We supply bench instruments to teaching, food and chemistry laboratories, and want our own top-loading precision balance with an open pan.
It will weigh vessels and samples all day on ordinary benches; we plan to sell 3,000 a year.

1. Weigh up to 4 kg, vessel included, in steps of 0.01 g, in rooms at 15 to 35 °C.
2. Take trays with a flat base 160 mm square. Moving 2 kg from the middle to halfway towards a corner may change the reading by 0.02 g at most.
3. Correct its own span at the press of a key, without the user handling a reference weight.
4. Suffer no lasting harm from a hand leaning on the pan with 200 N, or from a 20 g knock in its carton. There must be nothing for the user to lock.
5. Stand in a bench space 250 mm wide and 420 mm deep, with the pan no higher than 115 mm.
6. Weigh no more than 6.5 kg, so that one person can move it.
7. Level up on benches that slope 10 mm in a metre.
8. Show digits that can be read from 3 m. Either hand can tare it, with no more than 4 N on a key.
9. Keep a 50 ml spill on the pan out of the works. The surface that samples touch comes off without tools, for washing in water or 70% ethanol.
10. Run from our stock adapter: 18 V, 830 mA, 5.5 x 2.1 mm plug. At the rear, take a 9-pin serial lead with screw locks, a type A USB lead and a cable lock for a 7 x 3 mm slot. Take an M4 hook underneath for hung loads.
11. Cost no more than 400 euro in parts and assembly.
12. We have an assembly hall, a machine shop and a test room. Suppliers nearby do castings, forgings, extrusions, sheet metal, wire erosion, plastics, rubber, springs, magnets, gears, electronics and finishing.

**Design reasoning**

Four kilograms in steps of 0.01 g is 400,000 steps. I rate the balance at 4,600 g, or 45.1 N, so that a 4 kg load is not at the very end of the range.

**Holding 45 N with a small coil**

A strain-gauge beam is the cheap way to weigh. Its creep and hysteresis are commonly around 0.01% of the load, which is 0.4 g at 4 kg, or forty steps. I choose force restoration: a coil in a magnet pulls a lever back to null, and its current is the reading.

The lever's arms are 2 and 60 mm, a ratio of 30, so full load asks 45.1 / 30 = 1.5 N of the coil. The coil has 400 turns at a mean diameter of 35.2 mm, which is 44 m of wire. In an expected field of 0.33 T it gives about 14.5 N/A. With a brass counterweight the lever balances at half the capacity, so the coil only works between -0.75 and +0.75 N. That is 52 mA, and 0.052² x 43 ohm = 0.12 W at either end. Without the counterweight, full load would take 1.8 times the current and over three times the heat. A 10 to 1 lever would be easier to make, but even for 4 kg, balanced at 2 kg, it needs 135 mA and 0.78 W beside the magnet.

That heat matters because the magnet sets the scale. Samarium-cobalt loses about 0.04% per degree, which is 1.8 g at full load; neodymium loses more than twice that. I take samarium-cobalt and put a temperature sensor in the magnet's core.

The cost limit decides how the cell is built. A cell cut from one block by wire erosion has no joints, but each needs hours of slow cutting, and I do not see that fitting into 400 euro. I use die-cast aluminium for the frame, lever, hanger and pan carrier, and machine just their seats and holes. Frame, guides, lever and hanger are joined by flexures blanked from 0.2 mm beryllium copper, necked to 4 mm. The one that pulls the lever sees 45.1 / (4 x 0.2) = 56 MPa from the load. Lever and load both hang on their flexures, so these stay in tension.

**A load that is never in the middle**

Two guides, 45 mm apart in height and 75 mm between flexures, make a parallelogram that lets the hanger move only up and down. If they are out of parallel by 0.01 mm, 2 kg moved 46 mm off centre reads wrong by 2,000 x 46 x 0.01 / (45 x 75) = 0.27 g. Milling cannot reach 0.02 g, so the upper guide hangs on an aluminium bridge 4.5 mm thick, whose ends are bent by springs of about 90 N against M3 screws. The guide's seat moves about a fifth as far as the bridge's end. One degree of screw is then 0.3 micrometres at the seat, or about 0.01 g.

The cell stands on a steel plate 6.35 mm thick that runs from the front foot to the two rear feet and is screwed down close beside them, so the load crosses only a short piece of the plastic floor. I estimate 1.3 mrad of tilt with 4 kg at a quarter point, and from dead level that costs 4,000 x 0.0013² / 2 = 0.003 g. Each milliradian that the bubble lets pass can add 0.005 g, so its sensitivity has to be fixed. If the 1.3 mrad is all bending of the plate, aluminium would tilt three times as far and lose 0.03 g.

For a leaning hand, the stops are steel on the chassis. One screw under the hanger stands 0.1 mm off; the rated load should close 0.03 mm, so it meets at about three times capacity. Four more in the pan carrier stand 0.9 mm over the steel shield's roof and catch tilt.

**A reference weight that parks itself**

A 4 kg reference would test the whole range, but the rest of the balance weighs 4.75 kg and the limit is 6.5. I fit 0.95 kg of turned stainless steel. The price is that any error in it grows 4.8 times at full load.

A gear motor turns an eccentric with 2 mm of throw, which moves a lift arm's tongue 4 mm and the weight's side 4 x 28 / 24 = 4.7 mm. The weight settles in its cradle after 2.5 mm and the arm drops clear by the rest. Parked, the eccentric is on dead centre, so the weight cannot turn it and no power is needed. A solenoid would have to be held or latched. A leaf spring presses the parked weight into the arm, and the shield cages it. In a 20 g knock the arm's tongue sees about 225 N and 165 MPa, below the 205 MPa yield of 304 stainless.

**Fitting under and in front of the pan**

A 160 mm tray beside a display about 150 mm wide would need 310 mm, and I have 250. The display therefore goes in front, on a panel sloping at 21 degrees. At 3 m I want digits of 3,000 / 150 = 20 mm, and buy a module with 24 mm. There is a tare key at each side. The keys are domes in one polyester film over 1.6 N switches, so the panel has no gaps.

Cover and base are injection-moulded ABS with 3 mm walls. In sheet metal, the rim, spill collars, level well and hand recesses would be added pieces or extra press tools. The pan is drawn from 0.91 mm stainless steel and rests on four conductive rubber seats. A 50 ml spill spreads 1.4 mm deep inside the rim; the collars round the moving parts stand 3.5 mm, and the rim's two notches drain it.

Three feet cannot rock. The rear pair are wheels on M8 studs. The far foot is 280 mm from the front one, so a slope of 10 mm in a metre needs 2.8 mm; the wheels can rise 4 mm.

Other sheet metal is laser-cut, and bent where needed, and round parts are turned, since 3,000 a year pays for few press tools. Motor, display, switches, level, sockets and screws are bought.

**Order of assembly**

The magnet goes into its pot and the pot into the frame. Coil and lever follow, centred by a 3 mm pin while their screws are tightened, then hanger, lower guide, bridge, upper guide, load flexure, stop plate and cell board. The weight's drive and the cell are screwed to the chassis. The base takes its feet, the main board with its port plate, and the chassis; then come weight, leaf spring and shield. The finished cover closes it from above. Carrier, overload screws and seats go on last, the corner load is set through two holes in the deck, and these are plugged before the pan is laid on.

**Check against the brief**

1. Capacity: 4,600 g by design. The 0.01 g step over 15 to 35 °C is to be tested; with an open pan, draughts will show.
2. Tray: met, 177 mm of flat. Corner load: to be tested after trimming.
3. Span correction at a key: weight and drive are drawn, but the accuracy is not shown. The short reference weight is its weak side: 0.01 g of error there becomes 0.05 g at full load, so its value and drift have to be checked against a full-range reference.
4. Nothing to lock: met, as the stops are fixed and the weight parks itself. Lean and knock: to be tested. With 4,600 g over one pan seat I expect the tilt screws to keep only 0.15 to 0.25 mm. A load over a front seat also lies 50 mm outside the line between the feet; a hand's 200 N there will roll the balance, and two stubs 2 mm off the bench catch it. Whether 4,600 g rolls it too has to be worked out; if so, the feet must spread or mass move back.
5. Space: met, 224 x 374 mm before leads are plugged in at the rear, pan at 100 mm, or 103 mm with the feet run out for the slope.
6. Mass: met, 5.7 kg. The hand recesses lie ahead of the pan, so with a hand in each the rear swings down and the balance can be dropped. Before release they must move back to either side of the centre of mass, whose place has to be worked out. The model still has the recesses ahead of the pan.
7. Levelling: met, 4 mm against 2.8.
8. Digits: missed. The panel is so flat that from 3 m a standing eye, about 0.7 m above it, sees 24 x sin(21 + 13.5) = 14 mm, against 20. The display must stand steeper or have taller digits. Tare at either hand: met. Key force: to be tested; I expect 2.4 to 3 N.
9. Pan off without tools: met, and its 304 stainless stands water and ethanol. Spill: to be tested, as the housing's seam below the notches is not sealed.
10. Sockets and M4 thread: met, though the thread is 9 mm off centre. Cable lock: to be tested, as its head must reach through about 4.3 mm of wall and steel. Supply: about 4 W expected against 15, to be tested, together with the coil's power transistors, which run hot.
11. Cost: not costed; parts and assembly have to be priced before release. The built-up cell, laser-cut sheet and bought parts serve it.

design.py (build123d, millimetres) builds the pieces and their assembly, and ends with product, the parts list, where each made piece names the folder of its shop programs. Its other words: bodies: what moves as one, the first standing still; joins: how the copies of a body hold; joints: a tree, each at 0 in the pose drawn; lifts_off: kept on by its weight, or free to be pulled out; loose: taken away before the rest moves; lifted: off the floor for this move; stops: copies that meet at the end of a range; loops: pins that close a linkage; couples: gears, screws, belts and cables; followers: pushed along until they touch; order: each copy with the way it comes from, and how far; show: about six seconds of the product at work; comes_out: pulls right out; flexes: a piece that bends as the hinge; bends: pressed aside as the other moves; carries: the load of its use; yearly: how many are made in a year; spec: the ratings, loads, sizes and flows of such a product; harnesses: wires and cables with their ends, holds and runs, cut to length. Part 1 of 3:

FILE: design.py
"""Top-loading precision balance, 4600 g x 0.01 g: force-restoration cell with a built-in calibration weight."""
from functools import cache
from math import acos, cos, degrees, pi, radians, sin, sqrt, tan

from build123d import *


# Housing. The origin is on the bench, under the middle of the pan.
WALL, DRAFT, EDGE_R = 3, 1, 3.5
BOTTOM_Z, SEAM_Z, CREASE_Z, SHOULDER_Z, DECK_Z, RIM_Z = 5, 36, 73, 77.5, 81.5, 93
FLOOR_Z = BOTTOM_Z + WALL
ROOT_R, RIB_ROOT_R = WALL / 2, WALL / 4  # inside corners; smaller at rim and pillars, whose roots would grow thick and sink
NOSE, BULGE, WAIST, TAIL = (104, -217), (112.5, -95), (108, -30), (108, 152)  # half width and y at the seam
REAR_Y, CORNER_R, NOSE_R, CHIN_R = 157, 18, 28, 29
SHOULDER_X, DECK_X = 102, 99
CONSOLE_Y, CONSOLE_R = -102, 17
RIM_IN, RIM_R, NOTCH_W = 191, 13, 20
RIM_FLARE = [(SHOULDER_Z - 0.5, 5.8), (DECK_Z + 0.5, 3.8), (DECK_Z + 4, 3), (RIM_Z, 2.5)]  # height and thickness
HAND_RECESS = (86, -162, -101, 16)  # inner x, from y, to y, ceiling
WHEEL_RECESS = (62, 59, 129, 19)
HUB_HOLE, OVERLOAD_HOLE, TRIM_HOLE, COLLAR_Z = 34, 9, 6, 85  # openings in the deck and their spill collars
CASE_SCREWS = [(s * x, y, z) for x, y, z in ((60, -202, 42), (74, 138.5, 60)) for s in (-1, 1)]
INSERT_D, INSERT_L, BOSS_D, SPIGOT_H = 5.6, 6, 11, 2  # hole for an M4 heat-set insert, whose knurl melts into it
FRONT_FOOT = (0, -175)  # with the two wheels, a three-point stance
TIP_STUBS, TIP_GAP = [(s * 85, -177) for s in (-1, 1)], 2  # meet the bench only if a front corner is leant on
PORT_W, PORT_Z, PORT_Y = 104, 15, 147  # window in the rear wall and inner face of its plate
LOCK_Y, LOCK_Z = 152.7, 50  # 7 x 3 security slot in the cover's rear wall, and the face of the steel behind it
BUNG_AT, BUNG_D = (-9, 0), 14  # weigh-below opening

# Control panel: x across, s up the slope from the row of keys
SLOPE = 21
PANEL = Plane((0, -182, 69), x_dir=(1, 0, 0), z_dir=(0, -sin(radians(SLOPE)), cos(radians(SLOPE))))
PAD_LOW, PAD_HIGH, PAD_T, PAD_SINK = (100, -15.5), (103.5, 77.5), 0.254, 0.4  # 0.010 inch film
KEY_H, TARE_W, KEY_R, KEY_RISE, KEY_TRAVEL = 14, 23, 3.5, 0.7, 0.3
STEM_D, SWITCH_H = 3.5, 11
KEYS = {"left tare": (-75, 0, TARE_W), "right tare": (75, 0, TARE_W), "print": (-45, 0, KEY_H), "unit": (-15, 0, KEY_H), "cal": (15, 0, KEY_H),
        "setup": (45, 0, KEY_H), "power": (-87.5, 44, KEY_H), "mode": (87.5, 44, KEY_H)}  # x, s, width
WINDOW, WINDOW_S, PANE_T, PANE_LAP = (153, 44), 36, 1, 2.5
LEVEL_Y, LEVEL_Z, LEVEL_D, LEVEL_H, WELL_D, WELL_R = -202, 46, 15, 7, 17, 1
LEVEL_S, LEVEL_NOTCH = -21.5, 13
LCD, DISPLAY_DEPTH, PCB_T = (162, 52, 6.5), 10.7, 1.6
DISPLAY_BOARD, DISPLAY_S, PILOT_D, PILOT_L = (195, 72), 29.5, 1.7, 8.6
DISPLAY_SCREWS = [(s * x, y) for x, y in ((30, -1), (93, -1), (93, 60)) for s in (-1, 1)]

# Pan and levelling feet
PAN, PAN_R, PAN_H, PAN_T, PAN_EDGE, PAN_Z = 185, 10, 13, 0.91, 4, 100
FEET = [(-86, 91), (86, 91)]
WHEEL_D, WHEEL_LOBES, WHEEL_Z, WHEEL_HUB_Z = 44, 12, (2, 9), 15
STUD_D, STUD_PITCH, STUD_Z = 8, 1.25, (3, 31)  # M8
FOOT_INSERT_D, FOOT_INSERT_L = 9.6, 10  # hole for an M8 heat-set insert

# Chassis and weighing cell
CELL_Z, CHASSIS_T, GAUGE, BEND_R = 20, 6.35, 1.52, 1.6
CHASSIS_Z = CELL_Z - CHASSIS_T
CHASSIS_SCREWS, CHASSIS_SEAT = [(s * x, y) for x, y in ((15, -172), (54, 88)) for s in (-1, 1)], 4  # close beside the three feet
SHIELD_X, SHIELD_Y, SHIELD_H, SHIELD_LIP, SHIELD_EAVE = 70, (-112, 48), 55.6, 83, 59
SHIELD_SCREWS = [(s * 79, y) for y in (-100, 36) for s in (-1, 1)]
FLEX_T, FLEX_W, FLEX_NECK, FLEX_FREE, FLEX_PITCH, FLEX_END = 0.2, 7, 4, 3, 12, 4
GUIDE_Z, GUIDE_T = (6, 51), 4.76  # planes of the lower and upper flexures
GUIDE_FRONT, GUIDE_REAR = (31.5, -81.5), (18.5, -6.5)  # middles of the guide flexures
LOAD_Y, SHORT_ARM, LONG_ARM, PIVOT_Z, LINK_Z = 5, 2, 60, 32, 14.5  # lever ratio 30
PIVOT_Y = LOAD_Y - SHORT_ARM
COIL_Y = PIVOT_Y - LONG_ARM
SIDE_X, FRAME_Y, FRAME_WALL, FRAME_PARTING, FRAME_FLOOR = GUIDE_FRONT[0], -92, 6.8, 14, (12, 16)
TRIM_T, TRIM_SEAT_X, TRIM_SCREW_X, TRIM_Y = 4.5, 44, 62, GUIDE_FRONT[1] - FLEX_PITCH / 2
TOWER_Z, WALL_Z, WING_W = GUIDE_Z[1] - TRIM_T, 20, 7
TRIM_SCREWS, TRIM_SPRING = [(s * TRIM_SCREW_X, TRIM_Y) for s in (-1, 1)], (7, 1.3, 13, 34)  # outside, wire, coils, free length
FRAME_LEGS = [(-41, -24), (41, -24), (0, -88)]
BEAM_W, BEAM_Z, VANE_Y, STOP_GAP = 7, (37, 42), -102, 0.4
YOKE_X, YOKE_Y, YOKE_Z, YOKE_TOP = 27.5, -11, (22, 30.5), 45
COUNTER, COUNTER_Y, COUNTER_KEY = (39, 7.938, 15.875), -87, (6.6, 1)
STOP_T, STOP_W, STOP_WINDOW, APERTURE_D, LAMP_D, EYE_D, LEAD_X = 7.94, 21, 12, 1.2, 3, 4.7, 14
APERTURE = (FRAME_Y - STOP_T / 2, sum(BEAM_Z) / 2)
HANGER_W, HANGER_BAR, HANGER_Y, PAD_Y = 44.4, 6.9, -5, 6.5
POT_D, POT_BORE, POT_H, POT_FLOOR, POT_SLOT, POT_SCREW_X, LID_T = 50, 38, 30, 5, (14, 19.5), 22, 1.9
MAGNET_D, MAGNET_H, MAGNET_SEAT, POLE_D, POLE_H, PROBE_D, PIN_D = 28, 8, 1, 31, 5, 3, 3
FORMER_BORE, FORMER_D, COIL_D, COIL_H, FORMER_WEB, FORMER_LIP, COIL_SCREW_Y = 32, 33.6, 36.8, 8, 3, 1, 9
CELL_BOARD, CELL_BOARD_Z, SPACER_L = (76, 46), 29, 4
CELL_BOARD_SCREWS = [(s * SIDE_X, z) for z in (20, 29) for s in (-1, 1)]
CARRIER_Z, RIB_Z, CARRIER_TOP, CARRIER_T, CARRIER_SLOPE, ARM_SPREAD = 84, 87, 96, 2.5, 20, 10  # heights from the bench
HUB_D, HUB_FLOOR, HUB_KEY, HUB_SCREW_X = 27, 5, (10.15, 2), 6.5
SEAT_AT, SEAT_D, SEAT_STEM = PAN / 2 - PAN_R, 8, 4
# Overload stops, all steel on the chassis: four screws over the shield's roof take tilt, two at the hanger take push and pull
OVERLOAD_STOPS, OVERLOAD_GAP, STOP_BOSS_H = [(s * 58, t * 54) for s in (-1, 1) for t in (-1, 1)], 0.9, 6  # 4600 g closes 0.4, or 0.65 over a pan seat
DOWN_STOP, UP_STOP, HANGER_GAP = (0, 0), (9, 0), 0.1  # 4600 g closes 0.03
STOCK, SHUT_OFF = 0.5, 4  # left on the castings' seats; lean of the steps in their parting

# Calibration drive
WEIGHT_Y, WEIGHT_DROP, WEIGHT_D, WAIST_D, NECK_D, NECK_X, NECK_CONE = 30, 2.5, 38, 36, 20, (22.5, 37.2), 3  # 0.95 kg
WEIGHT_Z, WEIGHT_L = SHIELD_H - 1.6 - WEIGHT_D / 2, 2 * (SHIELD_X - 2)  # the shield cages it: it meets roof or wall before it can reach the cell
CRADLE_X, CRADLE_Z, CRADLE_SCREW_Z = 28.5, (16, 29), 21.5
ARM_X, ARM_Z, ARM_T, ARM_R, ARM_PIVOT, TONGUE_X = 37, 7, 3.04, 4, (58, 32), (12, 28)
CAM_R, CAM_THROW, CAM_X, GEAR_X, FLAG_R, FLAG_X = 11, 2, 19, (41, 44), (12, 13.5), 49.5
CAM_WALL, CAM_ROOT_R, CAM_CORE_R = 2, 0.9, 0.7
CAM_AT = (82, ARM_Z + ARM_T + CAM_R + CAM_THROW)
MODULE, PINION_TEETH, WHEEL_TEETH, MESH_ANGLE, BACKLASH = 1, 17, 34, 115, 0.25
CENTRES = MODULE * (PINION_TEETH + WHEEL_TEETH) / 2 + 0.3  # the load lifts the wheel by its play
MOTOR_AT = (CAM_AT[0] + CENTRES * cos(radians(MESH_ANGLE)), CAM_AT[1] + CENTRES * sin(radians(MESH_ANGLE)))
MOTOR_D, MOTOR_L, MOTOR_SHAFT, MOTOR_FLAT, MOTOR_HOLES, PINION_X = 20, 40, 4, 3.5, 15, (39.5, 45.5)
MOTOR_FLAT_Z = (2, 18)  # from the motor's face
CHEEK_X, BRACKET_Y = (-37.3, 54), (51, 94)  # inner faces
SHAFT_D, CLIP_GROOVE, CLIP_T, SHAFT_END, SHAFT_PLAY = 6.35, 5, 0.7, 2.5, 0.4
SLEEVE_D, ARM_SLEEVE, CAM_SLEEVE = 9.5, (ARM_X + 0.3, CHEEK_X[1] - 0.2), (CHEEK_X[0] + 0.1, CAM_X - 0.2)
COLUMNS, COLUMN_H, RETAINER_T, NUT_H = [(-7, 73), (7, 73)], 40, 0.76, 2.4
RETAINER_Z = WEIGHT_Z + WAIST_D / 2 - 0.5
BRACKET_SCREWS, CHASSIS_EARTH = [(45, 59), (-27, 87)], (-50, 72)
SENSOR_SCREW = (CAM_AT[0] + 7.5, CAM_AT[1] - sum(FLAG_R) / 2)

# Main board and its sockets
MAIN_BOARD, MAIN_Z, PORT_T = (110, 49), 18, 0.91
MAIN_Y = PORT_Y - 0.5 - MAIN_BOARD[1] / 2
MAIN_SCREWS = [(s * 50.5, MAIN_Y + t * 20) for t in (-1, 1) for s in (-1, 1)]
JACK_X, USB_X, SERIAL_X, PORT_EARTH = -38, -17, 14, (40, 27)
MAIN_PLUGS = {"cell": (-34, -19.5), "display": (13.5, -19.5), "motor": (48, 7), "sensor": (48, -6)}  # on the board
CELL_PLUG, COIL_PADS, NTC_PADS, DISPLAY_PLUG = (-19, -18.5), (32, 11), (12, -20), (40, 0)
CELL_LINK = "+12V GND SCLK DOUT PDWN MUX COIL_BASE COIL MID_BASE MID"
TIE_Y, TIE_Z = (-85, 25), 40


# ---------------------------------------------------------------- shared shapes
UP = (Align.CENTER, Align.CENTER, Align.MIN)
DOWN = (Align.CENTER, Align.CENTER, Align.MAX)


def outline(corners):
    """A face from corners (x, y) or (x, y, radius)."""
    with BuildSketch(mode=Mode.PRIVATE) as sketch:
        with BuildLine():
            Polyline([c[:2] for c in corners], close=True)
        make_face()
        for c in corners:
            if len(c) > 2 and c[2]:
                fillet(sketch.vertices().sort_by_distance((c[0], c[1], 0))[0], c[2])
    face = sketch.face()
    return face if face.normal_at().Z > 0 else -face


def both_sides(half):
    """The corners of a right half, followed by their mirror images."""
    return half + [(-c[0], *c[1:]) for c in reversed(half) if c[0]]


def peg(d, z0, z1, draft=DRAFT):
    """A drafted round boss or core pin: d across at z0, narrowing toward z1."""
    way = Plane((0, 0, z0), z_dir=(0, 0, 1 if z1 > z0 else -1))
    return Solid.make_cone(d / 2, d / 2 - abs(z1 - z0) * tan(radians(draft)), abs(z1 - z0), way)


def block(face, z0, z1, draft=DRAFT):
    """A drafted prism: the face lies at z0 and narrows toward z1."""
    prism = Solid.extrude(Pos(Z=z0) * face, (0, 0, z1 - z0))
    sides = prism.faces().filter_by(lambda f: abs(f.normal_at().Z) < 0.5)
    return prism.draft(sides, Plane((0, 0, z0), z_dir=(0, 0, z1 - z0)), draft)


def rounded(width, depth, radius, at=(0, 0)):
    with BuildSketch(mode=Mode.PRIVATE) as sketch:
        with Locations(at):
            RectangleRounded(width, depth, radius)
    return sketch.face()


def creases(part, z0, z1):
    """The sharp edges between two heights."""
    normals = {}
    for face in part.faces():
        for edge in face.edges().filter_by_position(Axis.Z, z0 - 0.01, z1 + 0.01):
            normals.setdefault(edge, []).append(face.normal_at(edge @ 0.5))
    return [edge for edge, sides in normals.items() if sides[0].get_angle(sides[-1]) > 35]


# ---------------------------------------------------------------- housing
def plan(inset=0, side=None):
    """Outline at the seam; with side, the straighter outline of the deck at that half width."""
    shrink = WAIST[0] - side if side else inset
    back = 1.5 * shrink if side else inset
    nose_x, bulge_x = (side - 4, side + 1) if side else (NOSE[0] - inset, BULGE[0] - inset)
    return outline(both_sides([(nose_x, NOSE[1] + inset), (bulge_x, BULGE[1], 260), (WAIST[0] - shrink, WAIST[1], 500),
                               (TAIL[0] - shrink, TAIL[1] - back, CORNER_R - shrink * (0.2 if side else 1)), (0, REAR_Y + 1.5 - back, 1200)]))


def panel_z(y, depth=0):
    return PANEL.origin.Z + (y - PANEL.origin.Y) * tan(radians(SLOPE)) - depth / cos(radians(SLOPE))


def console(inset):
    """The nose and the sloping panel."""
    front, rear = NOSE[1] + inset, CONSOLE_Y - inset
    rear_x = NOSE[0] - inset + (BULGE[0] - NOSE[0]) * (rear - front) / (BULGE[1] - front)
    with BuildPart(mode=Mode.PRIVATE) as body:
        add(block(outline(both_sides([(NOSE[0] - inset, front), (rear_x, rear, CONSOLE_R - inset)])), SEAM_Z, PAN_Z + 5))
        with BuildSketch(Plane.YZ):
            add(outline([(front, SEAM_Z), (0, SEAM_Z), (0, panel_z(0, inset)), (front + 0.6, panel_z(front + 0.6, inset), NOSE_R - inset)]))
        extrude(amount=BULGE[0] + 5, both=True, mode=Mode.INTERSECT)
        top = body.faces().filter_by(lambda f: f.normal_at().Z > 0.1 or f.normal_at().Y < -0.99 and f.center().Y < front + 2)
        rim = [e for f in top for e in f.edges() if e.center().Z > SEAM_Z + 0.1 and (abs(e.center().X) > 1 or e.center().Y > rear - 5)]
        fillet(rim, max(EDGE_R - inset, 1))
    return body.part


@cache
def cover_body(inset):
    """The cover as a solid: its outside for inset 0, the room in it for inset WALL."""
    with BuildPart(mode=Mode.PRIVATE) as body:
        levels = [(SEAM_Z - 1, plan(inset - 0.5)), (CREASE_Z - inset * 0.6 - 0.8, plan(inset - 0.5)),
                  (SHOULDER_Z - inset, plan(side=SHOULDER_X - inset * 0.5)), (DECK_Z - inset, plan(side=DECK_X - inset * 0.5))]
        loft([Pos(Z=z) * face for z, face in levels], ruled=True)
        with BuildSketch(Plane.YZ):  # the shoulder sweeps up into the console
            with BuildLine():
                sweep_up = ThreePointArc((-68, CREASE_Z - 1 - inset), (-99 - inset / 3, 77.5 - inset), (-118 - inset * 0.7, 88 - inset * 0.7))
                Polyline(sweep_up @ 1, (-128, 84 - inset), (-128, SEAM_Z), (-68, SEAM_Z), sweep_up @ 0)
            make_face()
        extrude(amount=BULGE[0] + 5, both=True)
        add(block(plan(inset), SEAM_Z, PAN_Z), mode=Mode.INTERSECT)
        split(bisect_by=Plane.XZ.offset(124), keep=Keep.BOTTOM)
        add(console(inset))
        deck = creases(body.part, DECK_Z - inset, DECK_Z - inset)
        if inset:  # the corners under the shoulder
            fillet([e for e in deck if not e.is_interior] + creases(body.part, CREASE_Z - WALL, CREASE_Z - WALL / 2), ROOT_R)
        else:  # the console's root
            fillet([e for e in deck if e.is_interior], ROOT_R)
    return body.part


def keypad_outline(grow=0):
    with BuildSketch(mode=Mode.PRIVATE) as sketch:
        add(outline(both_sides([(PAD_LOW[0] + grow, PAD_LOW[1] - grow, 6 + grow), (PAD_HIGH[0] + grow, PAD_HIGH[1] + grow, 12 + grow)])))
        with Locations((0, LEVEL_S)):
            Circle(LEVEL_NOTCH - grow, mode=Mode.SUBTRACT)
        fillet(sketch.vertices().sort_by_distance((0, LEVEL_S, 0))[:2], 5 + grow)
    return sketch.face()


def panel_pocket(face, depth):
    """A pocket in the panel whose walls stand nearly along the mould's pull, so that it draws."""
    below = PANEL.offset(-depth).location
    floor, mouth = below * face, Pos(Z=(depth + 0.5) / cos(radians(SLOPE))) * below * offset(face, 0.06 * (depth + 0.5), mode=Mode.PRIVATE).face()
    return Solid.make_loft([floor.outer_wire(), mouth.outer_wire()], ruled=True)


def panel_pockets():
    """Recess for the keypad, seat for the pane, and the openings for the display and the switches' stems."""
    def sunk(width, height, radius, x, s, depth):
        return panel_pocket(rounded(width, height, radius, (x, s - depth * tan(radians(SLOPE)) / 2)), depth)
    lap = 2 * PANE_LAP + 1.4
    return [panel_pocket(keypad_outline(0.5), PAD_SINK), sunk(WINDOW[0] + lap, WINDOW[1] + lap, 2, 0, WINDOW_S, PAD_SINK + PANE_T),
            sunk(WINDOW[0], WINDOW[1] + 1, 1.5, 0, WINDOW_S, WALL + 0.5),
            *[sunk(STEM_D + 2.5, STEM_D + 4, 2.5, x, s, WALL + 0.5) for x, s, _ in KEYS.values()]]


def display_bosses():
    """Bosses that stand along the mould's pull and end in the plane of the display board."""
    seat = PANEL.offset(-DISPLAY_DEPTH)
    places = [seat.from_local_coords(at) for at in DISPLAY_SCREWS]
    return [block(rounded(4.7, 8, 2.2, (p.X, p.Y - 1.5)), p.Z + 13, p.Z - 3, 0.6).split(seat).split(PANEL.offset(0.5 - WALL), Keep.BOTTOM) for p in places]


def level_well():
    """The tube that carries the bubble level, and its bore."""
    at = Pos(0, LEVEL_Y)
    return at * peg(WELL_D + 5, 70, LEVEL_Z - 2.5, 2), at * peg(WELL_D + 0.7, 72, LEVEL_Z, 2.7)


def rim_root():
    """The round between the rim's flank and the deck; it runs out at the deck's edge."""
    foot = RIM_FLARE[1][1] + 0.1
    with BuildPart(mode=Mode.PRIVATE) as root:
        extrude(Pos(Z=DECK_Z) * plan(-WALL), 1, dir=UNDER)
        add(block(rounded(RIM_IN + 2 * foot, RIM_IN + 2 * foot, RIM_R + foot), DECK_Z, DECK_Z + 2, 14))
        fillet(root.faces().filter_by(Plane.XY).sort_by(Axis.Z)[1].inner_wires().edges(), RIB_ROOT_R)
        add(block(plan(side=DECK_X), DECK_Z, DECK_Z + 2, 40), mode=Mode.INTERSECT)
    return root.part


def shell(outside, room, fittings, inner_cuts, outer_cuts):
    """A moulded half of the housing."""
    with BuildPart(mode=Mode.PRIVATE) as half:
        add(outside)
        add(room, mode=Mode.SUBTRACT)
        add(fittings)
        add(inner_cuts + outer_cuts, mode=Mode.SUBTRACT)
    return half.part


def cover_features():
    """Outside, room, bosses, the holes that open inward and those that open outward."""
    bosses, pilots, (well, bore), within = display_bosses(), [], level_well(), Pos(Z=0.5 - WALL) * cover_body(0)
    with BuildPart(mode=Mode.PRIVATE) as outside:
        add(cover_body(0))
        add(bore, mode=Mode.SUBTRACT)
        fillet([e for e in outside.edges(Select.NEW) if e.center().Z > LEVEL_Z + LEVEL_H], WELL_R)
        # Rim round the pan, with a finger notch at each side that also drains spills
        with BuildPart() as rim:
            loft([Pos(Z=z) * rounded(RIM_IN + 2 * t, RIM_IN + 2 * t, RIM_R + t) for z, t in RIM_FLARE], ruled=True)
            add(rim_root())
            add(block(rounded(RIM_IN, RIM_IN, RIM_R), RIM_Z, DECK_Z), mode=Mode.SUBTRACT)
            fillet(rim.faces().filter_by(Plane.XY).sort_by_distance((0, 0, DECK_Z))[0].edges(), RIB_ROOT_R)
            fillet(rim.edges().group_by(Axis.Z)[-1], 0.8)
            add(block(rounded(2 * BULGE[0], NOTCH_W + 0.6, 1), RIM_Z + 1, CREASE_Z), mode=Mode.SUBTRACT)
        collared = [((0, 0), HUB_HOLE), *[(at, OVERLOAD_HOLE) for at in OVERLOAD_STOPS]]
        add([Pos(at) * peg(d + 4.6, DECK_Z - 1, COLLAR_Z, 2) for at, d in collared])
        fillet(outside.edges(Select.NEW), ROOT_R)
    openings = [Pos(at) * peg(d + 0.6, COLLAR_Z + 1, DECK_Z - WALL - 1, 2) for at, d in collared]
    openings += [Pos(at) * peg(TRIM_HOLE + 0.15, DECK_Z + 1, DECK_Z - WALL - 1) for at in TRIM_SCREWS]
    bosses.append(well & within)
    for x, y, z in CASE_SCREWS:
        roof = DECK_Z - WALL if y > 0 else panel_z(y, WALL + 1)
        bosses.append((Pos(x, y) * peg(BOSS_D + 0.5, roof + 4, z)) & within)
        pilots.append((Pos(x, y) * peg(INSERT_D, z, roof + 4, 0.4)) & cover_body(WALL))
    return outside.part, cover_body(WALL), bosses, pilots, [bore, *openings, *panel_pockets()]


def lock_slot():
    return along_y(rounded(7, 3, 1, (0, LOCK_Z)), (LOCK_Y - 2, REAR_Y + 40))


def make_cover():
    with BuildPart() as cover:
        add(shell(*cover_features()))
        add(lock_slot(), mode=Mode.SUBTRACT)
        with Locations([PANEL * Pos(x, s, -DISPLAY_DEPTH) for x, s in DISPLAY_SCREWS]):  # pilot holes drilled, not cored
            Cylinder(PILOT_D / 2, PILOT_L, align=UP, mode=Mode.SUBTRACT)
    return cover.part


def recesses(grow=0):
    """Hand and wheel recesses under the sides of the base."""
    solids = []
    for inner, y0, y1, ceiling in (HAND_RECESS, WHEEL_RECESS):
        face = rounded(80 + 2 * grow, y1 - y0 + 2 * grow + 2, 14 + grow, (inner + 40, (y0 + y1) / 2))
        solid = block(face, BOTTOM_Z - 1, ceiling + grow, 6)
        solid = solid.fillet(5 + grow, solid.edges().group_by(Axis.Z)[-1])
        solids += [solid, solid.mirror(Plane.YZ)]
    return solids


@cache
def base_body(inset):
    """The base as a solid: its outside for inset 0, the room in it for inset WALL."""
    front, bottom = NOSE[1] + inset, BOTTOM_Z + inset
    with BuildPart(mode=Mode.PRIVATE) as body:
        add(block(plan(inset), SEAM_Z, bottom, 4))
        with BuildSketch(Plane.YZ):
            add(outline([(front, SEAM_Z), (front + 5, bottom, CHIN_R - inset), (REAR_Y + 5, bottom), (REAR_Y + 5, SEAM_Z)]))
        extrude(amount=BULGE[0] + 5, both=True, mode=Mode.INTERSECT)
        if not inset:
            fillet(creases(body.part, bottom, SEAM_Z - 0.1), EDGE_R)
        add(recesses(inset), mode=Mode.SUBTRACT)
        if inset:  # inside, the recesses' corners are rounded too
            fillet(creases(body.part, bottom, SEAM_Z - 0.1), ROOT_R)
    return body.part


def base_features():
    """Outside, room, ribs and bosses, the holes that open upward and those that open downward."""
    bosses, ceiling, pillars = base_ribs(), WHEEL_RECESS[3], []
    above = [block(rounded(PORT_W + 0.8, 20, 1, (0, PORT_Y + 11)), SEAM_Z + 4, PORT_Z) & base_body(0)]  # the core shuts off on the wall's sloping outside
    below = [Pos(BUNG_AT) * peg(BUNG_D + 0.1, BOTTOM_Z - 1, FLOOR_Z + 1)]
    for x, y, z in CASE_SCREWS:  # pillars for the case screws, which go in from below; the cover's bosses centre in their tops
        pillars.append(Pos(x, y) * peg(16, BOTTOM_Z, z + SPIGOT_H, 0.6))
        bosses.append(pillars[-1].split(Plane.XY.offset(SEAM_Z)))
        above.append(Pos(x, y) * peg(BOSS_D + 1.3, z + SPIGOT_H, z, 15))
        below += [Pos(x, y) * peg(11, BOTTOM_Z - 1, z - WALL), Pos(x, y) * peg(4.7, z - WALL - 1, z)]
    with BuildPart(mode=Mode.PRIVATE) as room:
        add(base_body(WALL))
        add(pillars, mode=Mode.SUBTRACT)
        fillet([e for e in creases(room.part, FLOOR_Z, SEAM_Z - 1) if e.center().Y < 0], RIB_ROOT_R)  # the front pillars stand free; the wheel recesses brace the rear ones
    for at in map(Pos, CHASSIS_SCREWS):
        bosses.append(at * peg(15.5, FLOOR_Z - 1, CHASSIS_Z))
        below += [at * peg(9.5, BOTTOM_Z - 1, CHASSIS_Z - CHASSIS_SEAT), at * peg(4.9, CHASSIS_Z - CHASSIS_SEAT - 1, CHASSIS_Z + 1)]
    above += [Pos(at) * peg(6, FLOOR_Z + 1, TIP_GAP + WALL, 5) for at in TIP_STUBS]
    for at in map(Pos, MAIN_SCREWS):
        bosses.append(at * peg(6.6, FLOOR_Z - 1, MAIN_Z))
        above.append(at * peg(2.4, MAIN_Z, FLOOR_Z + 1, 0.5))
    for at in map(Pos, FEET):  # the foot's insert bears on a shoulder
        shoulder = ceiling + FOOT_INSERT_L
        bosses.append(at * peg(FOOT_INSERT_D + 7, ceiling + 1, shoulder + WALL))
        below += [at * peg(FOOT_INSERT_D + 0.1, ceiling - 1, shoulder, 0.5), at * peg(STUD_D + 0.4, shoulder - 1, shoulder + WALL + 1, 0.5)]
    return base_body(0) + [Pos(at) * peg(12, BOTTOM_Z + 1, TIP_GAP, 5) for at in TIP_STUBS], room.part, bosses, above, below


def make_base():
    return shell(*base_features())


def base_ribs():
    """Ribs on the floor and over the wheels, tongues that line the cover up, and the posts that hold the port plate."""
    ribs = [block(rounded(2 * x, 1.8, 0.5, (0, y)), FLOOR_Z - 1, FLOOR_Z + 4) for x, y in ((80, -150), (96, -74), (96, -40), (96, 14), (52, 62))]
    ribs += [block(rounded(1.8, 210, 0.5, (x, -44)), FLOOR_Z - 1, FLOOR_Z + 3.8) for x in (-26, 26)]
    for s, (foot_x, foot_y) in zip((-1, 1), FEET):
        ribs += [block(rounded(*size, 0.5, at), WHEEL_RECESS[3] + 0.5, SEAM_Z - 5, 0.5)
                 for size, at in (((42, 2.2), (foot_x - s * 1.5, foot_y)), ((2.2, 68), (foot_x, foot_y + 3)))]
        for x, y in ((WAIST[0], 10), (WAIST[0], 45), (BULGE[0] - 1.5, -85), (NOSE[0] + 3, -172)):
            ribs += [block(rounded(6, 2, 0.5, (s * (x - WALL - 3.3), y)), FLOOR_Z - 0.5, SEAM_Z + 5, 0.5),
                     block(rounded(3, 1.6, 0.5, (s * (x - WALL - 0.9), y)), FLOOR_Z + 1, SEAM_Z - 0.5, 0.5)]
        ribs += [block(rounded(3, 4, 0.5, (s * (PORT_W / 2 + 7), PORT_Y - 2)), FLOOR_Z - 1, SEAM_Z - 6, 0.5),
                 block(rounded(3, 4, 0.5, (s * (PORT_W / 2 + 2.2), PORT_Y + PORT_T + 2)), FLOOR_Z - 0.5, SEAM_Z - 1, 0.5)]
    return ribs


def key_domes():
    return [block(rounded(w, KEY_H, KEY_R, (x, s)), 0, KEY_RISE, 45) for x, s, w in KEYS.values()]


def keypad_window():
    return rounded(*WINDOW, 2, (0, WINDOW_S))


def make_keypad():
    """One self-adhesive film, with a key embossed over each switch, whose stem it touches."""
    with BuildPart() as keypad:
        extrude(keypad_outline(), PAD_T, dir=TOP)
        with Locations((0, 0, PAD_T)):
            add(key_domes())
        add(key_domes(), mode=Mode.SUBTRACT)
        extrude(keypad_window(), PAD_T, mode=Mode.SUBTRACT)  # cut out and sealed to the pane all round, not left unprinted
    return keypad.part


def make_pane():
    with BuildPart() as pane:
        extrude(rounded(WINDOW[0] + 2 * PANE_LAP, WINDOW[1] + 2 * PANE_LAP, 2), PANE_T)
    return pane.part


def pan_body(inset):
    with BuildPart(mode=Mode.PRIVATE) as body:
        extrude(rounded(PAN - 2 * inset, PAN - 2 * inset, PAN_R - inset), PAN_H - inset)
        fillet(body.edges().group_by(Axis.Z)[-1], PAN_EDGE - inset)
    return body.part


def make_pan():
    with BuildPart() as pan:
        add(pan_body(0))
        add(pan_body(PAN_T), mode=Mode.SUBTRACT)
    return pan.part


def make_foot_stud():
    """M8 stud; the wheel is moulded round its knurled end and into the groove."""
    r, (z0, z1) = STUD_D / 2, STUD_Z
    with BuildPart() as stud:
        with BuildSketch(Plane.XZ):
            add(outline([(0, z0), (r, z0), (r, WHEEL_HUB_Z - 5), (r - 1, WHEEL_HUB_Z - 5), (r - 1, WHEEL_HUB_Z - 2),
                         (r, WHEEL_HUB_Z - 2), (r, z1 - 1), (r - 1, z1), (0, z1)]))
        revolve(axis=Axis.Z)
    return stud.part


def wheel_body():
    low, high = WHEEL_Z
    with BuildPart(mode=Mode.PRIVATE) as wheel:
        with BuildSketch(mode=Mode.PRIVATE) as lobes:
            Circle(WHEEL_D / 2)
            with PolarLocations(WHEEL_D / 2 + 1.4, WHEEL_LOBES, 180 / WHEEL_LOBES):
                Circle(3.2, mode=Mode.SUBTRACT)
            fillet(lobes.vertices(), 1.5)
        add(block(lobes.face(), low, high))
        fillet(wheel.edges().group_by(Axis.Z)[-1], 0.8)
        add(peg(WHEEL_D - 7.5, high, low + 2.5, 4), mode=Mode.SUBTRACT)
        add([peg(14, low, WHEEL_HUB_Z), peg(14, low, 0, 35)])
    return wheel.part


def make_foot_wheel():
    with BuildPart() as wheel:
        add(wheel_body())
        add(make_foot_stud(), mode=Mode.SUBTRACT)
    return wheel.part


# ---------------------------------------------------------------- weighing cell
PITCH = {2.5: 0.45, 3: 0.5, 4: 0.7}
TOP, UNDER, REAR, FRONT = (0, 0, 1), (0, 0, -1), (0, 1, 0), (0, -1, 0)


def tapped(holes):
    """Cutters for holes (mouth, normal of the face, thread, depth, through); a blind one is drilled 4 pitches deeper."""
    cutters = []
    for at, normal, d, depth, through in holes:
        r, core, end = d / 2, (d - PITCH[d]) / 2, depth + 4 * PITCH[d]
        tip = [(0, -depth)] if through else [(core, -depth), (core, -end), (0, -end - core * tan(radians(31)))]
        section = Plane.XZ * outline([(0, 0), (r, 0), (r, -depth), *tip])
        cutters.append(Plane(at, z_dir=normal) * Solid.revolve(section, 360, Axis.Z))
    return cutters


def slab(x, y, z):
    """A box between the given limits."""
    return Solid.make_box(x[1] - x[0], y[1] - y[0], z[1] - z[0], Plane((x[0], y[0], z[0])))


def between(x, y, radius=1):
    return rounded(x[1] - x[0], y[1] - y[0], radius, (sum(x) / 2, sum(y) / 2))


HALF_PITCH = FLEX_PITCH / 2
TOWER_Y = (FRAME_Y - STOCK - 0.6, GUIDE_FRONT[1] - FLEX_FREE / 2)
CHEEK_Z = (PIVOT_Z + FLEX_FREE / 2, BEAM_Z[1] + 0.5)
FRAME_HOLES = [*[((s * SIDE_X, TRIM_Y, z), way, 3, 7, False) for z, way in ((GUIDE_Z[0], UNDER), (TOWER_Z, TOP)) for s in (-1, 1)],
               *[((x, y, 0), UNDER, 4, 7, False) for x, y in FRAME_LEGS], *[((x, y, WALL_Z), TOP, 3, WALL_Z - FRAME_FLOOR[0], True) for x, y in TRIM_SCREWS],
               *[((s * SIDE_X, PIVOT_Y, PIVOT_Z + HALF_PITCH), REAR, 3, 7, False) for s in (-1, 1)],
               *[((x, FRAME_Y, z), FRONT, 3, 8, False) for x, z in CELL_BOARD_SCREWS]]
LEVER_HOLES = [((0, LOAD_Y, PIVOT_Z + HALF_PITCH), REAR, 3, 7, False), *[((s * SIDE_X, PIVOT_Y, PIVOT_Z - HALF_PITCH), REAR, 3, 7, False) for s in (-1, 1)]]
LINK_HOLE_Z = LINK_Z - HALF_PITCH + 1
CRADLE_SCREWS = [(s * GUIDE_REAR[0], CRADLE_SCREW_Z) for s in (-1, 1)]
HANGER_HOLES = [*[((s * GUIDE_REAR[0], GUIDE_REAR[1] + HALF_PITCH, z), way, 3, 7, False) for z, way in zip(GUIDE_Z, (UNDER, TOP)) for s in (-1, 1)],
                *[((s * HUB_SCREW_X, 0, GUIDE_Z[1]), TOP, 4, 7.5, True) for s in (-1, 1)], *[((*at, GUIDE_Z[0]), UNDER, 4, 7.5, True) for at in (BUNG_AT, UP_STOP)],
                ((0, LOAD_Y, LINK_HOLE_Z), REAR, 3, 10, True), *[((x, PAD_Y, z), REAR, 3, 11.5, True) for x, z in CRADLE_SCREWS]]
TRIM_SEATS = [((s * TRIM_SEAT_X, 0, TRIM_T), TOP, 3, TRIM_T, True) for s in (-1, 1)]
TRIM_HOLES = [(s * x, 0) for x in (SIDE_X, TRIM_SCREW_X) for s in (-1, 1)]
POT_HOLES = [((s * POT_SCREW_X, 0, z), way, 3, 7, False) for z, way in ((0, UNDER), (POT_H, TOP)) for s in (-1, 1)]
CHASSIS_HOLES = [((x, y, 0), TOP, d, CHASSIS_T, True) for d, places in ((3, [*SHIELD_SCREWS, *COLUMNS, *BRACKET_SCREWS, CHASSIS_EARTH]), (4, [*CHASSIS_SCREWS, DOWN_STOP]))
                 for x, y in places]
CHASSIS_CLEAR = [*[(at, 4.5) for at in FRAME_LEGS], (UP_STOP, 6)]


def chassis_blank():
    """Reaches from the front foot to the wheels, so that no load crosses the plastic floor."""
    front, rear, tongue, tail = SHIELD_Y[0] - 4, SHIELD_Y[1] + 2, CHASSIS_SCREWS[1], CHASSIS_SCREWS[3][0] + 4.5
    with BuildSketch(mode=Mode.PRIVATE) as plate:
        add(outline(both_sides([(tongue[0] + 7, tongue[1] - 8, 5), (tongue[0] + 13, front, 10), (SHIELD_LIP, front, 5), (SHIELD_LIP, rear, 5),
                                (tail, rear, 4), (tail, BRACKET_Y[1], 4)])))
        with Locations(BUNG_AT):
            Circle(4.5, mode=Mode.SUBTRACT)
    return plate.face()


def make_chassis():
    with BuildPart() as chassis:
        extrude(chassis_blank(), CHASSIS_T, dir=UNDER)
        for at, d in CHASSIS_CLEAR:
            with Locations(at):
                Hole(d / 2)
        add(tapped(CHASSIS_HOLES), mode=Mode.SUBTRACT)
    return chassis.part


def frame_walls():
    """The three walls at full height, before towers and cheeks are shaped."""
    out, inner, rear = SIDE_X + FRAME_WALL / 2, SIDE_X - FRAME_WALL / 2, PIVOT_Y + STOCK + 0.4
    front = TOWER_Y[0]
    return block(outline([(-out, rear), (-out, front, 1.5), (out, front, 1.5), (out, rear), (inner, rear), (inner, front + 6, 1.5),
                          (-inner, front + 6, 1.5), (-inner, rear)]), FRAME_PARTING, TOWER_Z + STOCK)


def yoke_room():
    """The room under the cheeks, which a step of the die's core forms."""
    return block(between((-50, 50), (YOKE_Y - 6.7, 20), 3), FRAME_FLOOR[0], CHEEK_Z[0], SHUT_OFF)


def frame_casting():
    out, end = SIDE_X + FRAME_WALL / 2, YOKE_Y - 6
    with BuildPart(mode=Mode.PRIVATE) as frame:
        add(frame_walls())
        add([block(between((-50, 50), (TOWER_Y[1], 20)), TOWER_Z + 1, CHEEK_Z[1], 2),
             block(between((4 - SIDE_X, SIDE_X - 4), (-100, -80)), TOWER_Z + 1, WALL_Z, 2)], mode=Mode.SUBTRACT)
        leg_x, leg_y = FRAME_LEGS[1]
        floor = outline(both_sides([(out, TOWER_Y[0], 1.5), (out, leg_y - 14, 3), (leg_x + 5.5, leg_y - 5, 4), (leg_x + 5.5, end, 4)]))
        add([block(floor, FRAME_PARTING, z, draft) for z, draft in zip(FRAME_FLOOR, (2, DRAFT))])
        add(yoke_room(), mode=Mode.SUBTRACT)
        for s in (-1, 1):
            add(block(rounded(FRAME_WALL - 0.4, TOWER_Y[1] - TOWER_Y[0] - 0.3, 1.3, (s * SIDE_X, sum(TOWER_Y) / 2 + 0.15)), FRAME_FLOOR[0], GUIDE_Z[0] - STOCK, 2))
            wing = rounded(TRIM_SCREW_X + 4.5 - SIDE_X, WING_W, 2, (s * (TRIM_SCREW_X + 4.5 + SIDE_X) / 2, TRIM_Y))  # takes a trim screw
            add([block(wing, FRAME_PARTING, z, 2) for z in (FRAME_FLOOR[0], WALL_Z)])
        with Locations(FRAME_LEGS):
            add(peg(8.6, FRAME_FLOOR[0], -STOCK, 2))
            add(peg(3.1, -STOCK, 8, 2), mode=Mode.SUBTRACT)
        with Locations([(s * POT_SCREW_X, COIL_Y) for s in (-1, 1)]):
            add(peg(3.7, *FRAME_FLOOR, 2), mode=Mode.SUBTRACT)
        add(Pos(0, COIL_Y) * peg(PROBE_D + 3, *FRAME_FLOOR, 2), mode=Mode.SUBTRACT)
    return frame.part


def make_cell_frame():
    wide = (-60, 60)
    with BuildPart() as frame:
        add(frame_casting())
        add([slab(wide, (-100, 10), (TOWER_Z, 60)), slab(wide, (-100, 10), (-5, 0)), slab(wide, (PIVOT_Y, 10), (0, 60)), slab(wide, (-100, FRAME_Y), (-5, 60)),
             *[slab((s * SIDE_X - 5, s * SIDE_X + 5), (-100, -80), (0, GUIDE_Z[0])) for s in (-1, 1)]], mode=Mode.SUBTRACT)
        add(tapped(FRAME_HOLES), mode=Mode.SUBTRACT)
    return frame.part


def lever_rooms():
    """The rooms under beam and nose, which two steps of the die's core form."""
    half, radius = BEAM_W / 2, 1.2
    return [block(between((-half - radius, half + radius), y, radius), YOKE_Z[0], z, SHUT_OFF)
            for y, z in (((-110, YOKE_Y - half - 2), BEAM_Z[0]), ((YOKE_Y + half + 0.1, 20), CHEEK_Z[0]))]


def lever_casting():
    """The yoke twists about the height of the flexures' necks, so that the short arm keeps its length under load, to 0.1 micrometres."""
    out, inner, rear, half = SIDE_X + BEAM_W / 2, SIDE_X - BEAM_W / 2, PIVOT_Y + STOCK, BEAM_W / 2
    with BuildPart(mode=Mode.PRIVATE) as lever:
        add(block(between((-YOKE_X, YOKE_X), (YOKE_Y - half, YOKE_Y + half)), YOKE_Z[0], YOKE_TOP))
        add(block(outline([(-out, rear), (-out, YOKE_Y - half, 3), (out, YOKE_Y - half, 3), (out, rear), (inner, rear), (inner, YOKE_Y + half, 2),
                           (-inner, YOKE_Y + half, 2), (-inner, rear)]), *YOKE_Z))
        with BuildPart():  # nose, beam and vane
            add(block(between((-half, half), (VANE_Y - 0.3, LOAD_Y + STOCK + 0.3), 0.8), YOKE_Z[0], BEAM_Z[1]))
            add(lever_rooms(), mode=Mode.SUBTRACT)
        with Locations([(0, y) for y in (COIL_Y - COIL_SCREW_Y, COIL_Y, COIL_Y + COIL_SCREW_Y, COUNTER_Y)]):
            add(peg(3.8, *BEAM_Z[::-1], 2), mode=Mode.SUBTRACT)
    return lever.part


def make_lever():
    with BuildPart() as lever:
        add(lever_casting())
        add([slab((-10, 10), (LOAD_Y, 10), (0, 60)), *[slab((s * SIDE_X - 5, s * SIDE_X + 5), (PIVOT_Y, 10), (0, 60)) for s in (-1, 1)]], mode=Mode.SUBTRACT)
        add([*tapped(LEVER_HOLES), cross_hole(APERTURE_D, APERTURE, (-BEAM_W, BEAM_W))], mode=Mode.SUBTRACT)
    return lever.part


COUNTER_HOLES = [((0, 0, 0), TOP, 3, 7, False)]


def make_counterweight():
    """Balances half the capacity, so that the coil pushes as hard with the pan empty as it pulls at full load. Its notch keys it to the beam."""
    width, depth = COUNTER_KEY
    with BuildPart() as counterweight:
        with Locations((0, 0, depth)):
            Box(*COUNTER, align=DOWN)
            Box(width, COUNTER[1], depth, align=DOWN, mode=Mode.SUBTRACT)
        add(tapped(COUNTER_HOLES), mode=Mode.SUBTRACT)
    return counterweight.part


HANGER_FACE = Plane((0, HANGER_Y, sum(GUIDE_Z) / 2), x_dir=(-1, 0, 0), z_dir=REAR)
HANGER_H, HANGER_DEPTH, HANGER_NECK_Z = GUIDE_Z[1] - GUIDE_Z[0] + 2 * STOCK + 0.2, LOAD_Y + STOCK - HANGER_Y, GUIDE_Z[1] - 10


def hanger_window():
    return HANGER_FACE * block(rounded(HANGER_W - 2 * HANGER_BAR, HANGER_H - 2 * HANGER_BAR, 2.5), 0, HANGER_DEPTH, 2)


def hanger_casting():
    with BuildPart(mode=Mode.PRIVATE) as hanger:
        add(HANGER_FACE * block(rounded(HANGER_W, HANGER_H, 0.5), 0, HANGER_DEPTH, 1.5))
        add(hanger_window(), mode=Mode.SUBTRACT)
        for x, z in CRADLE_SCREWS:
            add(HANGER_FACE * block(rounded(6, 11, 1, (x, z - HANGER_FACE.origin.Z)), HANGER_DEPTH, PAD_Y - HANGER_Y, 5))
    return hanger.part


def make_hanger():
    with BuildPart() as hanger:
        add(hanger_casting())
        add([slab((-30, 30), (-10, 10), (GUIDE_Z[1], 60)), slab((-30, 30), (-10, 10), (0, GUIDE_Z[0])),
             slab((-12.7 / 2, 12.7 / 2), (LOAD_Y, 10), (0, 60)), slab((-30, 30), (LOAD_Y, 10), (HANGER_NECK_Z, 60))], mode=Mode.SUBTRACT)
        add(tapped(HANGER_HOLES), mode=Mode.SUBTRACT)
    return hanger.part


def guide_blank(seat_x):
    """A horseshoe round the magnet, with its front flexures at seat_x and two ears for the hanger's."""
    front, rear, x, out = GUIDE_FRONT[1] + FLEX_FREE / 2, GUIDE_REAR[1] - FLEX_FREE / 2, GUIDE_REAR[0], SIDE_X + 4.5
    wing = [(seat_x + 4.5, front + 8, 3), (out, front + 20, 10)] * (seat_x > SIDE_X)
    return outline(both_sides([
        (SIDE_X - 4, COIL_Y + 28, 27), (SIDE_X - 4, front, 1), (seat_x + 4.5, front, 1), *wing, (out, -36, 25),
        (x + 4.5, rear - 7, 6), (x + 4.5, rear, 1), (x - 4, rear, 1), (x - 4, rear - 9, 6)]))


def guide_holes(seat_x):
    places = (seat_x, GUIDE_FRONT[1] + HALF_PITCH), (GUIDE_REAR[0], GUIDE_REAR[1] - HALF_PITCH)
    return [((s * x, y, GUIDE_T), TOP, 3, GUIDE_T, True) for x, y in places for s in (-1, 1)]


def make_lower_guide(seat_x=SIDE_X):
    with BuildPart() as guide:
        extrude(guide_blank(seat_x), GUIDE_T, dir=TOP)
        add(tapped(guide_holes(seat_x)), mode=Mode.SUBTRACT)
    return guide.part


def make_upper_guide():
    return make_lower_guide(TRIM_SEAT_X)


def bridge_blank():
    return between((-TRIM_SCREW_X - 4.5, TRIM_SCREW_X + 4.5), (-4, HALF_PITCH - FLEX_FREE / 2), 2)


def make_trim_bridge():
    """Corner-load setting: a spring and a screw bend each overhang by up to 0.2 mm, which moves the upper guide's seat by 0.04 either way."""
    with BuildPart() as bridge:
        extrude(bridge_blank(), TRIM_T)
        with Locations(TRIM_HOLES):
            Hole(3.4 / 2)
        add(tapped(TRIM_SEATS), mode=Mode.SUBTRACT)
    return bridge.part


def make_trim_spring():
    """90 N: bends the bridge upward, takes up the screw's play and holds it by friction."""
    outside, wire = TRIM_SPRING[:2]
    return tube(outside, outside - 2 * wire, 0, TOWER_Z - WALL_Z)


def flexure_corners(holes, necks):
    """Outline of a strip along y, with a pair of round notches at each neck."""
    out, root, half = FLEX_W / 2, FLEX_NECK / 2, FLEX_FREE / 2
    notches = [c for y in necks for c in ((out, y - half, 0.3), (root, y - half, 1), (root, y + half, 1), (out, y + half, 0.3))]
    return both_sides([(out, holes[0] - FLEX_END + 0.5, 1), *notches, (out, holes[1] + FLEX_END - 0.5, 1)])


FLEXURE = ((-HALF_PITCH, HALF_PITCH), [0])
LOAD_FLEXURE = ((LINK_HOLE_Z - PIVOT_Z, HALF_PITCH), [LINK_Z - PIVOT_Z, 0])


def make_flexure(holes=FLEXURE[0], necks=FLEXURE[1]):
    with BuildPart() as flexure:
        extrude(outline(flexure_corners(holes, necks)), FLEX_T)
        with Locations([(0, y) for y in holes]):
            Hole(3.2 / 2)
    return flexure.part


def make_load_flexure():
    return make_flexure(*LOAD_FLEXURE)


def turned(corners):
    """A solid of revolution about z from corners (r, z)."""
    with BuildPart(mode=Mode.PRIVATE) as piece:
        with BuildSketch(Plane.XZ):
            add(outline(corners))
        revolve(axis=Axis.Z)
    return piece.part


MAGNET_Z, SEAT_R = POT_FLOOR - MAGNET_SEAT, MAGNET_D / 2 + 0.05
POLE_Z = MAGNET_Z + MAGNET_H - MAGNET_SEAT


def make_magnet_pot():
    """A recess in its floor centres the magnet."""
    r, bore, probe = POT_D / 2, POT_BORE / 2, PROBE_D / 2 + 0.05
    with BuildPart() as pot:
        add(turned([(probe, 0), (r - 0.5, 0), (r, 0.5), (r, POT_H - 0.5), (r - 0.5, POT_H), (bore, POT_H), (bore, POT_FLOOR),
                    (SEAT_R, POT_FLOOR), (SEAT_R, MAGNET_Z), (probe, MAGNET_Z)]))
        add(slab((-POT_SLOT[0] / 2, POT_SLOT[0] / 2), (-r - 1, r + 1), (POT_SLOT[1], POT_H)), mode=Mode.SUBTRACT)
        add(tapped(POT_HOLES), mode=Mode.SUBTRACT)
    return pot.part


def make_magnet(stock=0):
    """A ring with the thermistor in its core; it is magnetised and aged in its pot."""
    r, bore, edge, low, high = MAGNET_D / 2 + stock, PROBE_D / 2 + 0.25, 0.4 + 2 * stock, -stock, MAGNET_H + stock
    return turned([(bore, low), (r - edge, low), (r, low + edge), (r, high - edge), (r - edge, high), (bore, high)])


def make_pole_plate():
    """Its recess centres it on the magnet. A pin through beam and former into its hole centres the coil while the lever's screws are tightened."""
    r, pin = POLE_D / 2, PIN_D / 2
    return turned([(pin, MAGNET_SEAT), (SEAT_R, MAGNET_SEAT), (SEAT_R, 0), (r, 0), (r, POLE_H - 0.4), (r - 0.4, POLE_H), (pin, POLE_H)])


def make_pot_lid():
    with BuildPart() as lid:
        Cylinder(POT_D / 2 + 1, LID_T, align=UP)
        with GridLocations(2 * POT_SCREW_X, 0, 2, 1):
            Hole(3.4 / 2)
    return lid.part


FORMER_H = FORMER_LIP + COIL_H + FORMER_WEB
FORMER_HOLES = [((0, s * COIL_SCREW_Y, FORMER_H), TOP, 3, FORMER_WEB, True) for s in (-1, 1)]


def make_coil_former():
    bore, r, lip, web, pin = FORMER_BORE / 2, FORMER_D / 2, COIL_D / 2, FORMER_H - FORMER_WEB, PIN_D / 2
    with BuildPart() as former:
        add(turned([(bore, 0), (lip, 0), (lip, FORMER_LIP), (r, FORMER_LIP), (r, FORMER_H - 0.3), (r - 0.3, FORMER_H), (pin, FORMER_H), (pin, web), (bore, web)]))
        add(tapped(FORMER_HOLES), mode=Mode.SUBTRACT)
    return former.part


def make_coil():
    """400 turns of 0.15 mm wire, 43 ohm, in a mean field of 0.33 T: 14.4 N/A, so -52 mA empty and 52 mA at full load, 0.12 W at either end."""
    bore = FORMER_D / 2 + 0.03
    return turned([(bore, 0), (COIL_D / 2, 0), (COIL_D / 2, COIL_H), (bore, COIL_H)])


STOP_Z = (BEAM_Z[0] - STOP_GAP, BEAM_Z[1] + STOP_GAP)

STOP_BORES = [((s * STOP_W / 2, APERTURE[1], STOP_T / 2), (s, 0, 0), d + 0.1, STOP_W / 2 - 3) for s, d in ((1, LAMP_D), (-1, EYE_D))]


def stop_blank():
    (x, low), high, tower = CELL_BOARD_SCREWS[1], CELL_BOARD_SCREWS[3][1], STOP_W / 2
    return outline(both_sides([(x + 4.5, low - 4.5, 2), (x + 4.5, high + 4.5, 2), (tower, high + 4.5, 2), (tower, STOP_Z[1] + 4, 2)]))


def make_stop_plate():
    """Its window stops the lever both ways."""
    with BuildPart() as plate:
        with BuildSketch():
            add(stop_blank())
            add(between((-STOP_WINDOW / 2, STOP_WINDOW / 2), STOP_Z, 2.4), mode=Mode.SUBTRACT)
            with Locations(CELL_BOARD_SCREWS):
                Circle(3.4 / 2, mode=Mode.SUBTRACT)
        extrude(amount=STOP_T)
        for at, normal, d, depth in STOP_BORES:
            with Locations(Plane(at, z_dir=normal)):
                Hole(d / 2, depth)
    return plate.part


HUB_Z, WEB_Z = CELL_Z + GUIDE_Z[1], CARRIER_TOP - CARRIER_T
CARRIER_HOLES = [((x, y, CARRIER_TOP - STOP_BOSS_H), UNDER, 4, STOP_BOSS_H, True) for x, y in OVERLOAD_STOPS]


def carrier_star(inset):
    """Four tapering arms: their outside for inset 0, the channel under them for inset CARRIER_T. The sloping tips lead the pan in, to 0.5 of play."""
    slope, spread = radians(CARRIER_SLOPE), radians(ARM_SPREAD)
    tip = PAN_R - PAN_T - 0.5 + (PAN_Z - PAN_H - CARRIER_Z) * tan(slope) - inset / cos(slope)
    apex = SEAT_AT * sqrt(2) + tip / sin(spread)
    corners = [(apex * sin(spread) / sin(pi / 4 + spread), 20 + inset), (apex, tip)] * 4
    return block(outline([(r * cos(k * pi / 4), r * sin(k * pi / 4), radius) for k, (r, radius) in enumerate(corners)]), CARRIER_Z, CARRIER_TOP - inset, CARRIER_SLOPE)


def carrier_cup():
    return peg(HUB_D - 2 * CARRIER_T + 1.7, CARRIER_TOP, HUB_Z + HUB_FLOOR, 2)


def carrier_casting():
    with BuildPart(mode=Mode.PRIVATE) as carrier:
        add(carrier_star(0))
        add(carrier_star(CARRIER_T), mode=Mode.SUBTRACT)
        for angle, reach, width in ((0, 45, 4), (90, 45, 4), (45, 65, 3), (135, 65, 3)):  # ribs from the hub
            add(block(rounded(2 * reach, width, 0.5).rotate(Axis.Z, angle), WEB_Z + 0.5, RIB_Z, 2))
        add(carrier_star(0), mode=Mode.INTERSECT)
        add(peg(HUB_D + 1.8, WEB_Z + 0.5, HUB_Z - HUB_KEY[1], 2))
        with Locations(OVERLOAD_STOPS):
            add(peg(8.5, WEB_Z + 0.5, CARRIER_TOP - STOP_BOSS_H, 3))
        add(carrier_cup(), mode=Mode.SUBTRACT)
        with GridLocations(2 * HUB_SCREW_X, 0, 2, 1):
            add(peg(4.9, HUB_Z + HUB_FLOOR, HUB_Z - HUB_KEY[1], 2), mode=Mode.SUBTRACT)
        with GridLocations(2 * SEAT_AT, 2 * SEAT_AT, 2, 2):
            add(peg(SEAT_STEM + 0.1, CARRIER_TOP, WEB_Z, 2), mode=Mode.SUBTRACT)
    return carrier.part


def make_pan_carrier():
    """The slot across its hub straddles the hanger, which keeps the pan square in the rim."""
    with BuildPart() as carrier:
        add(carrier_casting())
        add([slab((-HUB_D, HUB_D), (-HUB_KEY[0] / 2, HUB_KEY[0] / 2), (0, HUB_Z)), *tapped(CARRIER_HOLES)], mode=Mode.SUBTRACT)
    return carrier.part


SEAT_H = PAN_Z - PAN_T - CARRIER_TOP


def make_pan_seat():
    """Button of carbon-filled, conductive rubber, which earths the pan through the cell; its barb snaps under the carrier's web."""
    stem, barb = SEAT_STEM / 2 - 0.05, SEAT_STEM / 2 + 0.35
    return turned([(0, -CARRIER_T - 2), (stem - 0.5, -CARRIER_T - 2), (barb, -CARRIER_T - 0.4), (barb, -CARRIER_T), (stem, -CARRIER_T), (stem, 0),
                   (SEAT_D / 2, 0), (SEAT_D / 2 - 0.5, SEAT_H, 1), (0, SEAT_H)])


# ---------------------------------------------------------------- bent sheet and calibration drive
def bent(path, thickness, radius):
    """Section of a bent sheet: its path runs along one face, and the metal lies to the left of it."""
    points = [Vector(p) for p in path]
    ways = [(b - a).normalized() for a, b in zip(points, points[1:])]
    lefts = [Vector(-w.Y, w.X) * thickness for w in ways]
    turns = [a.cross(b).Z > 0 for a, b in zip(ways, ways[1:])]
    near = [path[0], *[(p.X, p.Y, radius + thickness * left) for p, left in zip(points[1:], turns)], path[-1]]
    far = [points[0] + lefts[0], *[p + a + b for p, a, b in zip(points[1:], lefts, lefts[1:])], points[-1] + lefts[-1]]
    radii = [0, *[radius + thickness * (not left) for left in turns], 0]
    return outline(near + [(p.X, p.Y, r) for p, r in zip(far, radii)][::-1])


def along_y(section, y):
    """A section drawn in x and z, between two values of y."""
    return Solid.extrude(Plane.XZ.offset(-y[0]) * section, (0, y[1] - y[0], 0))
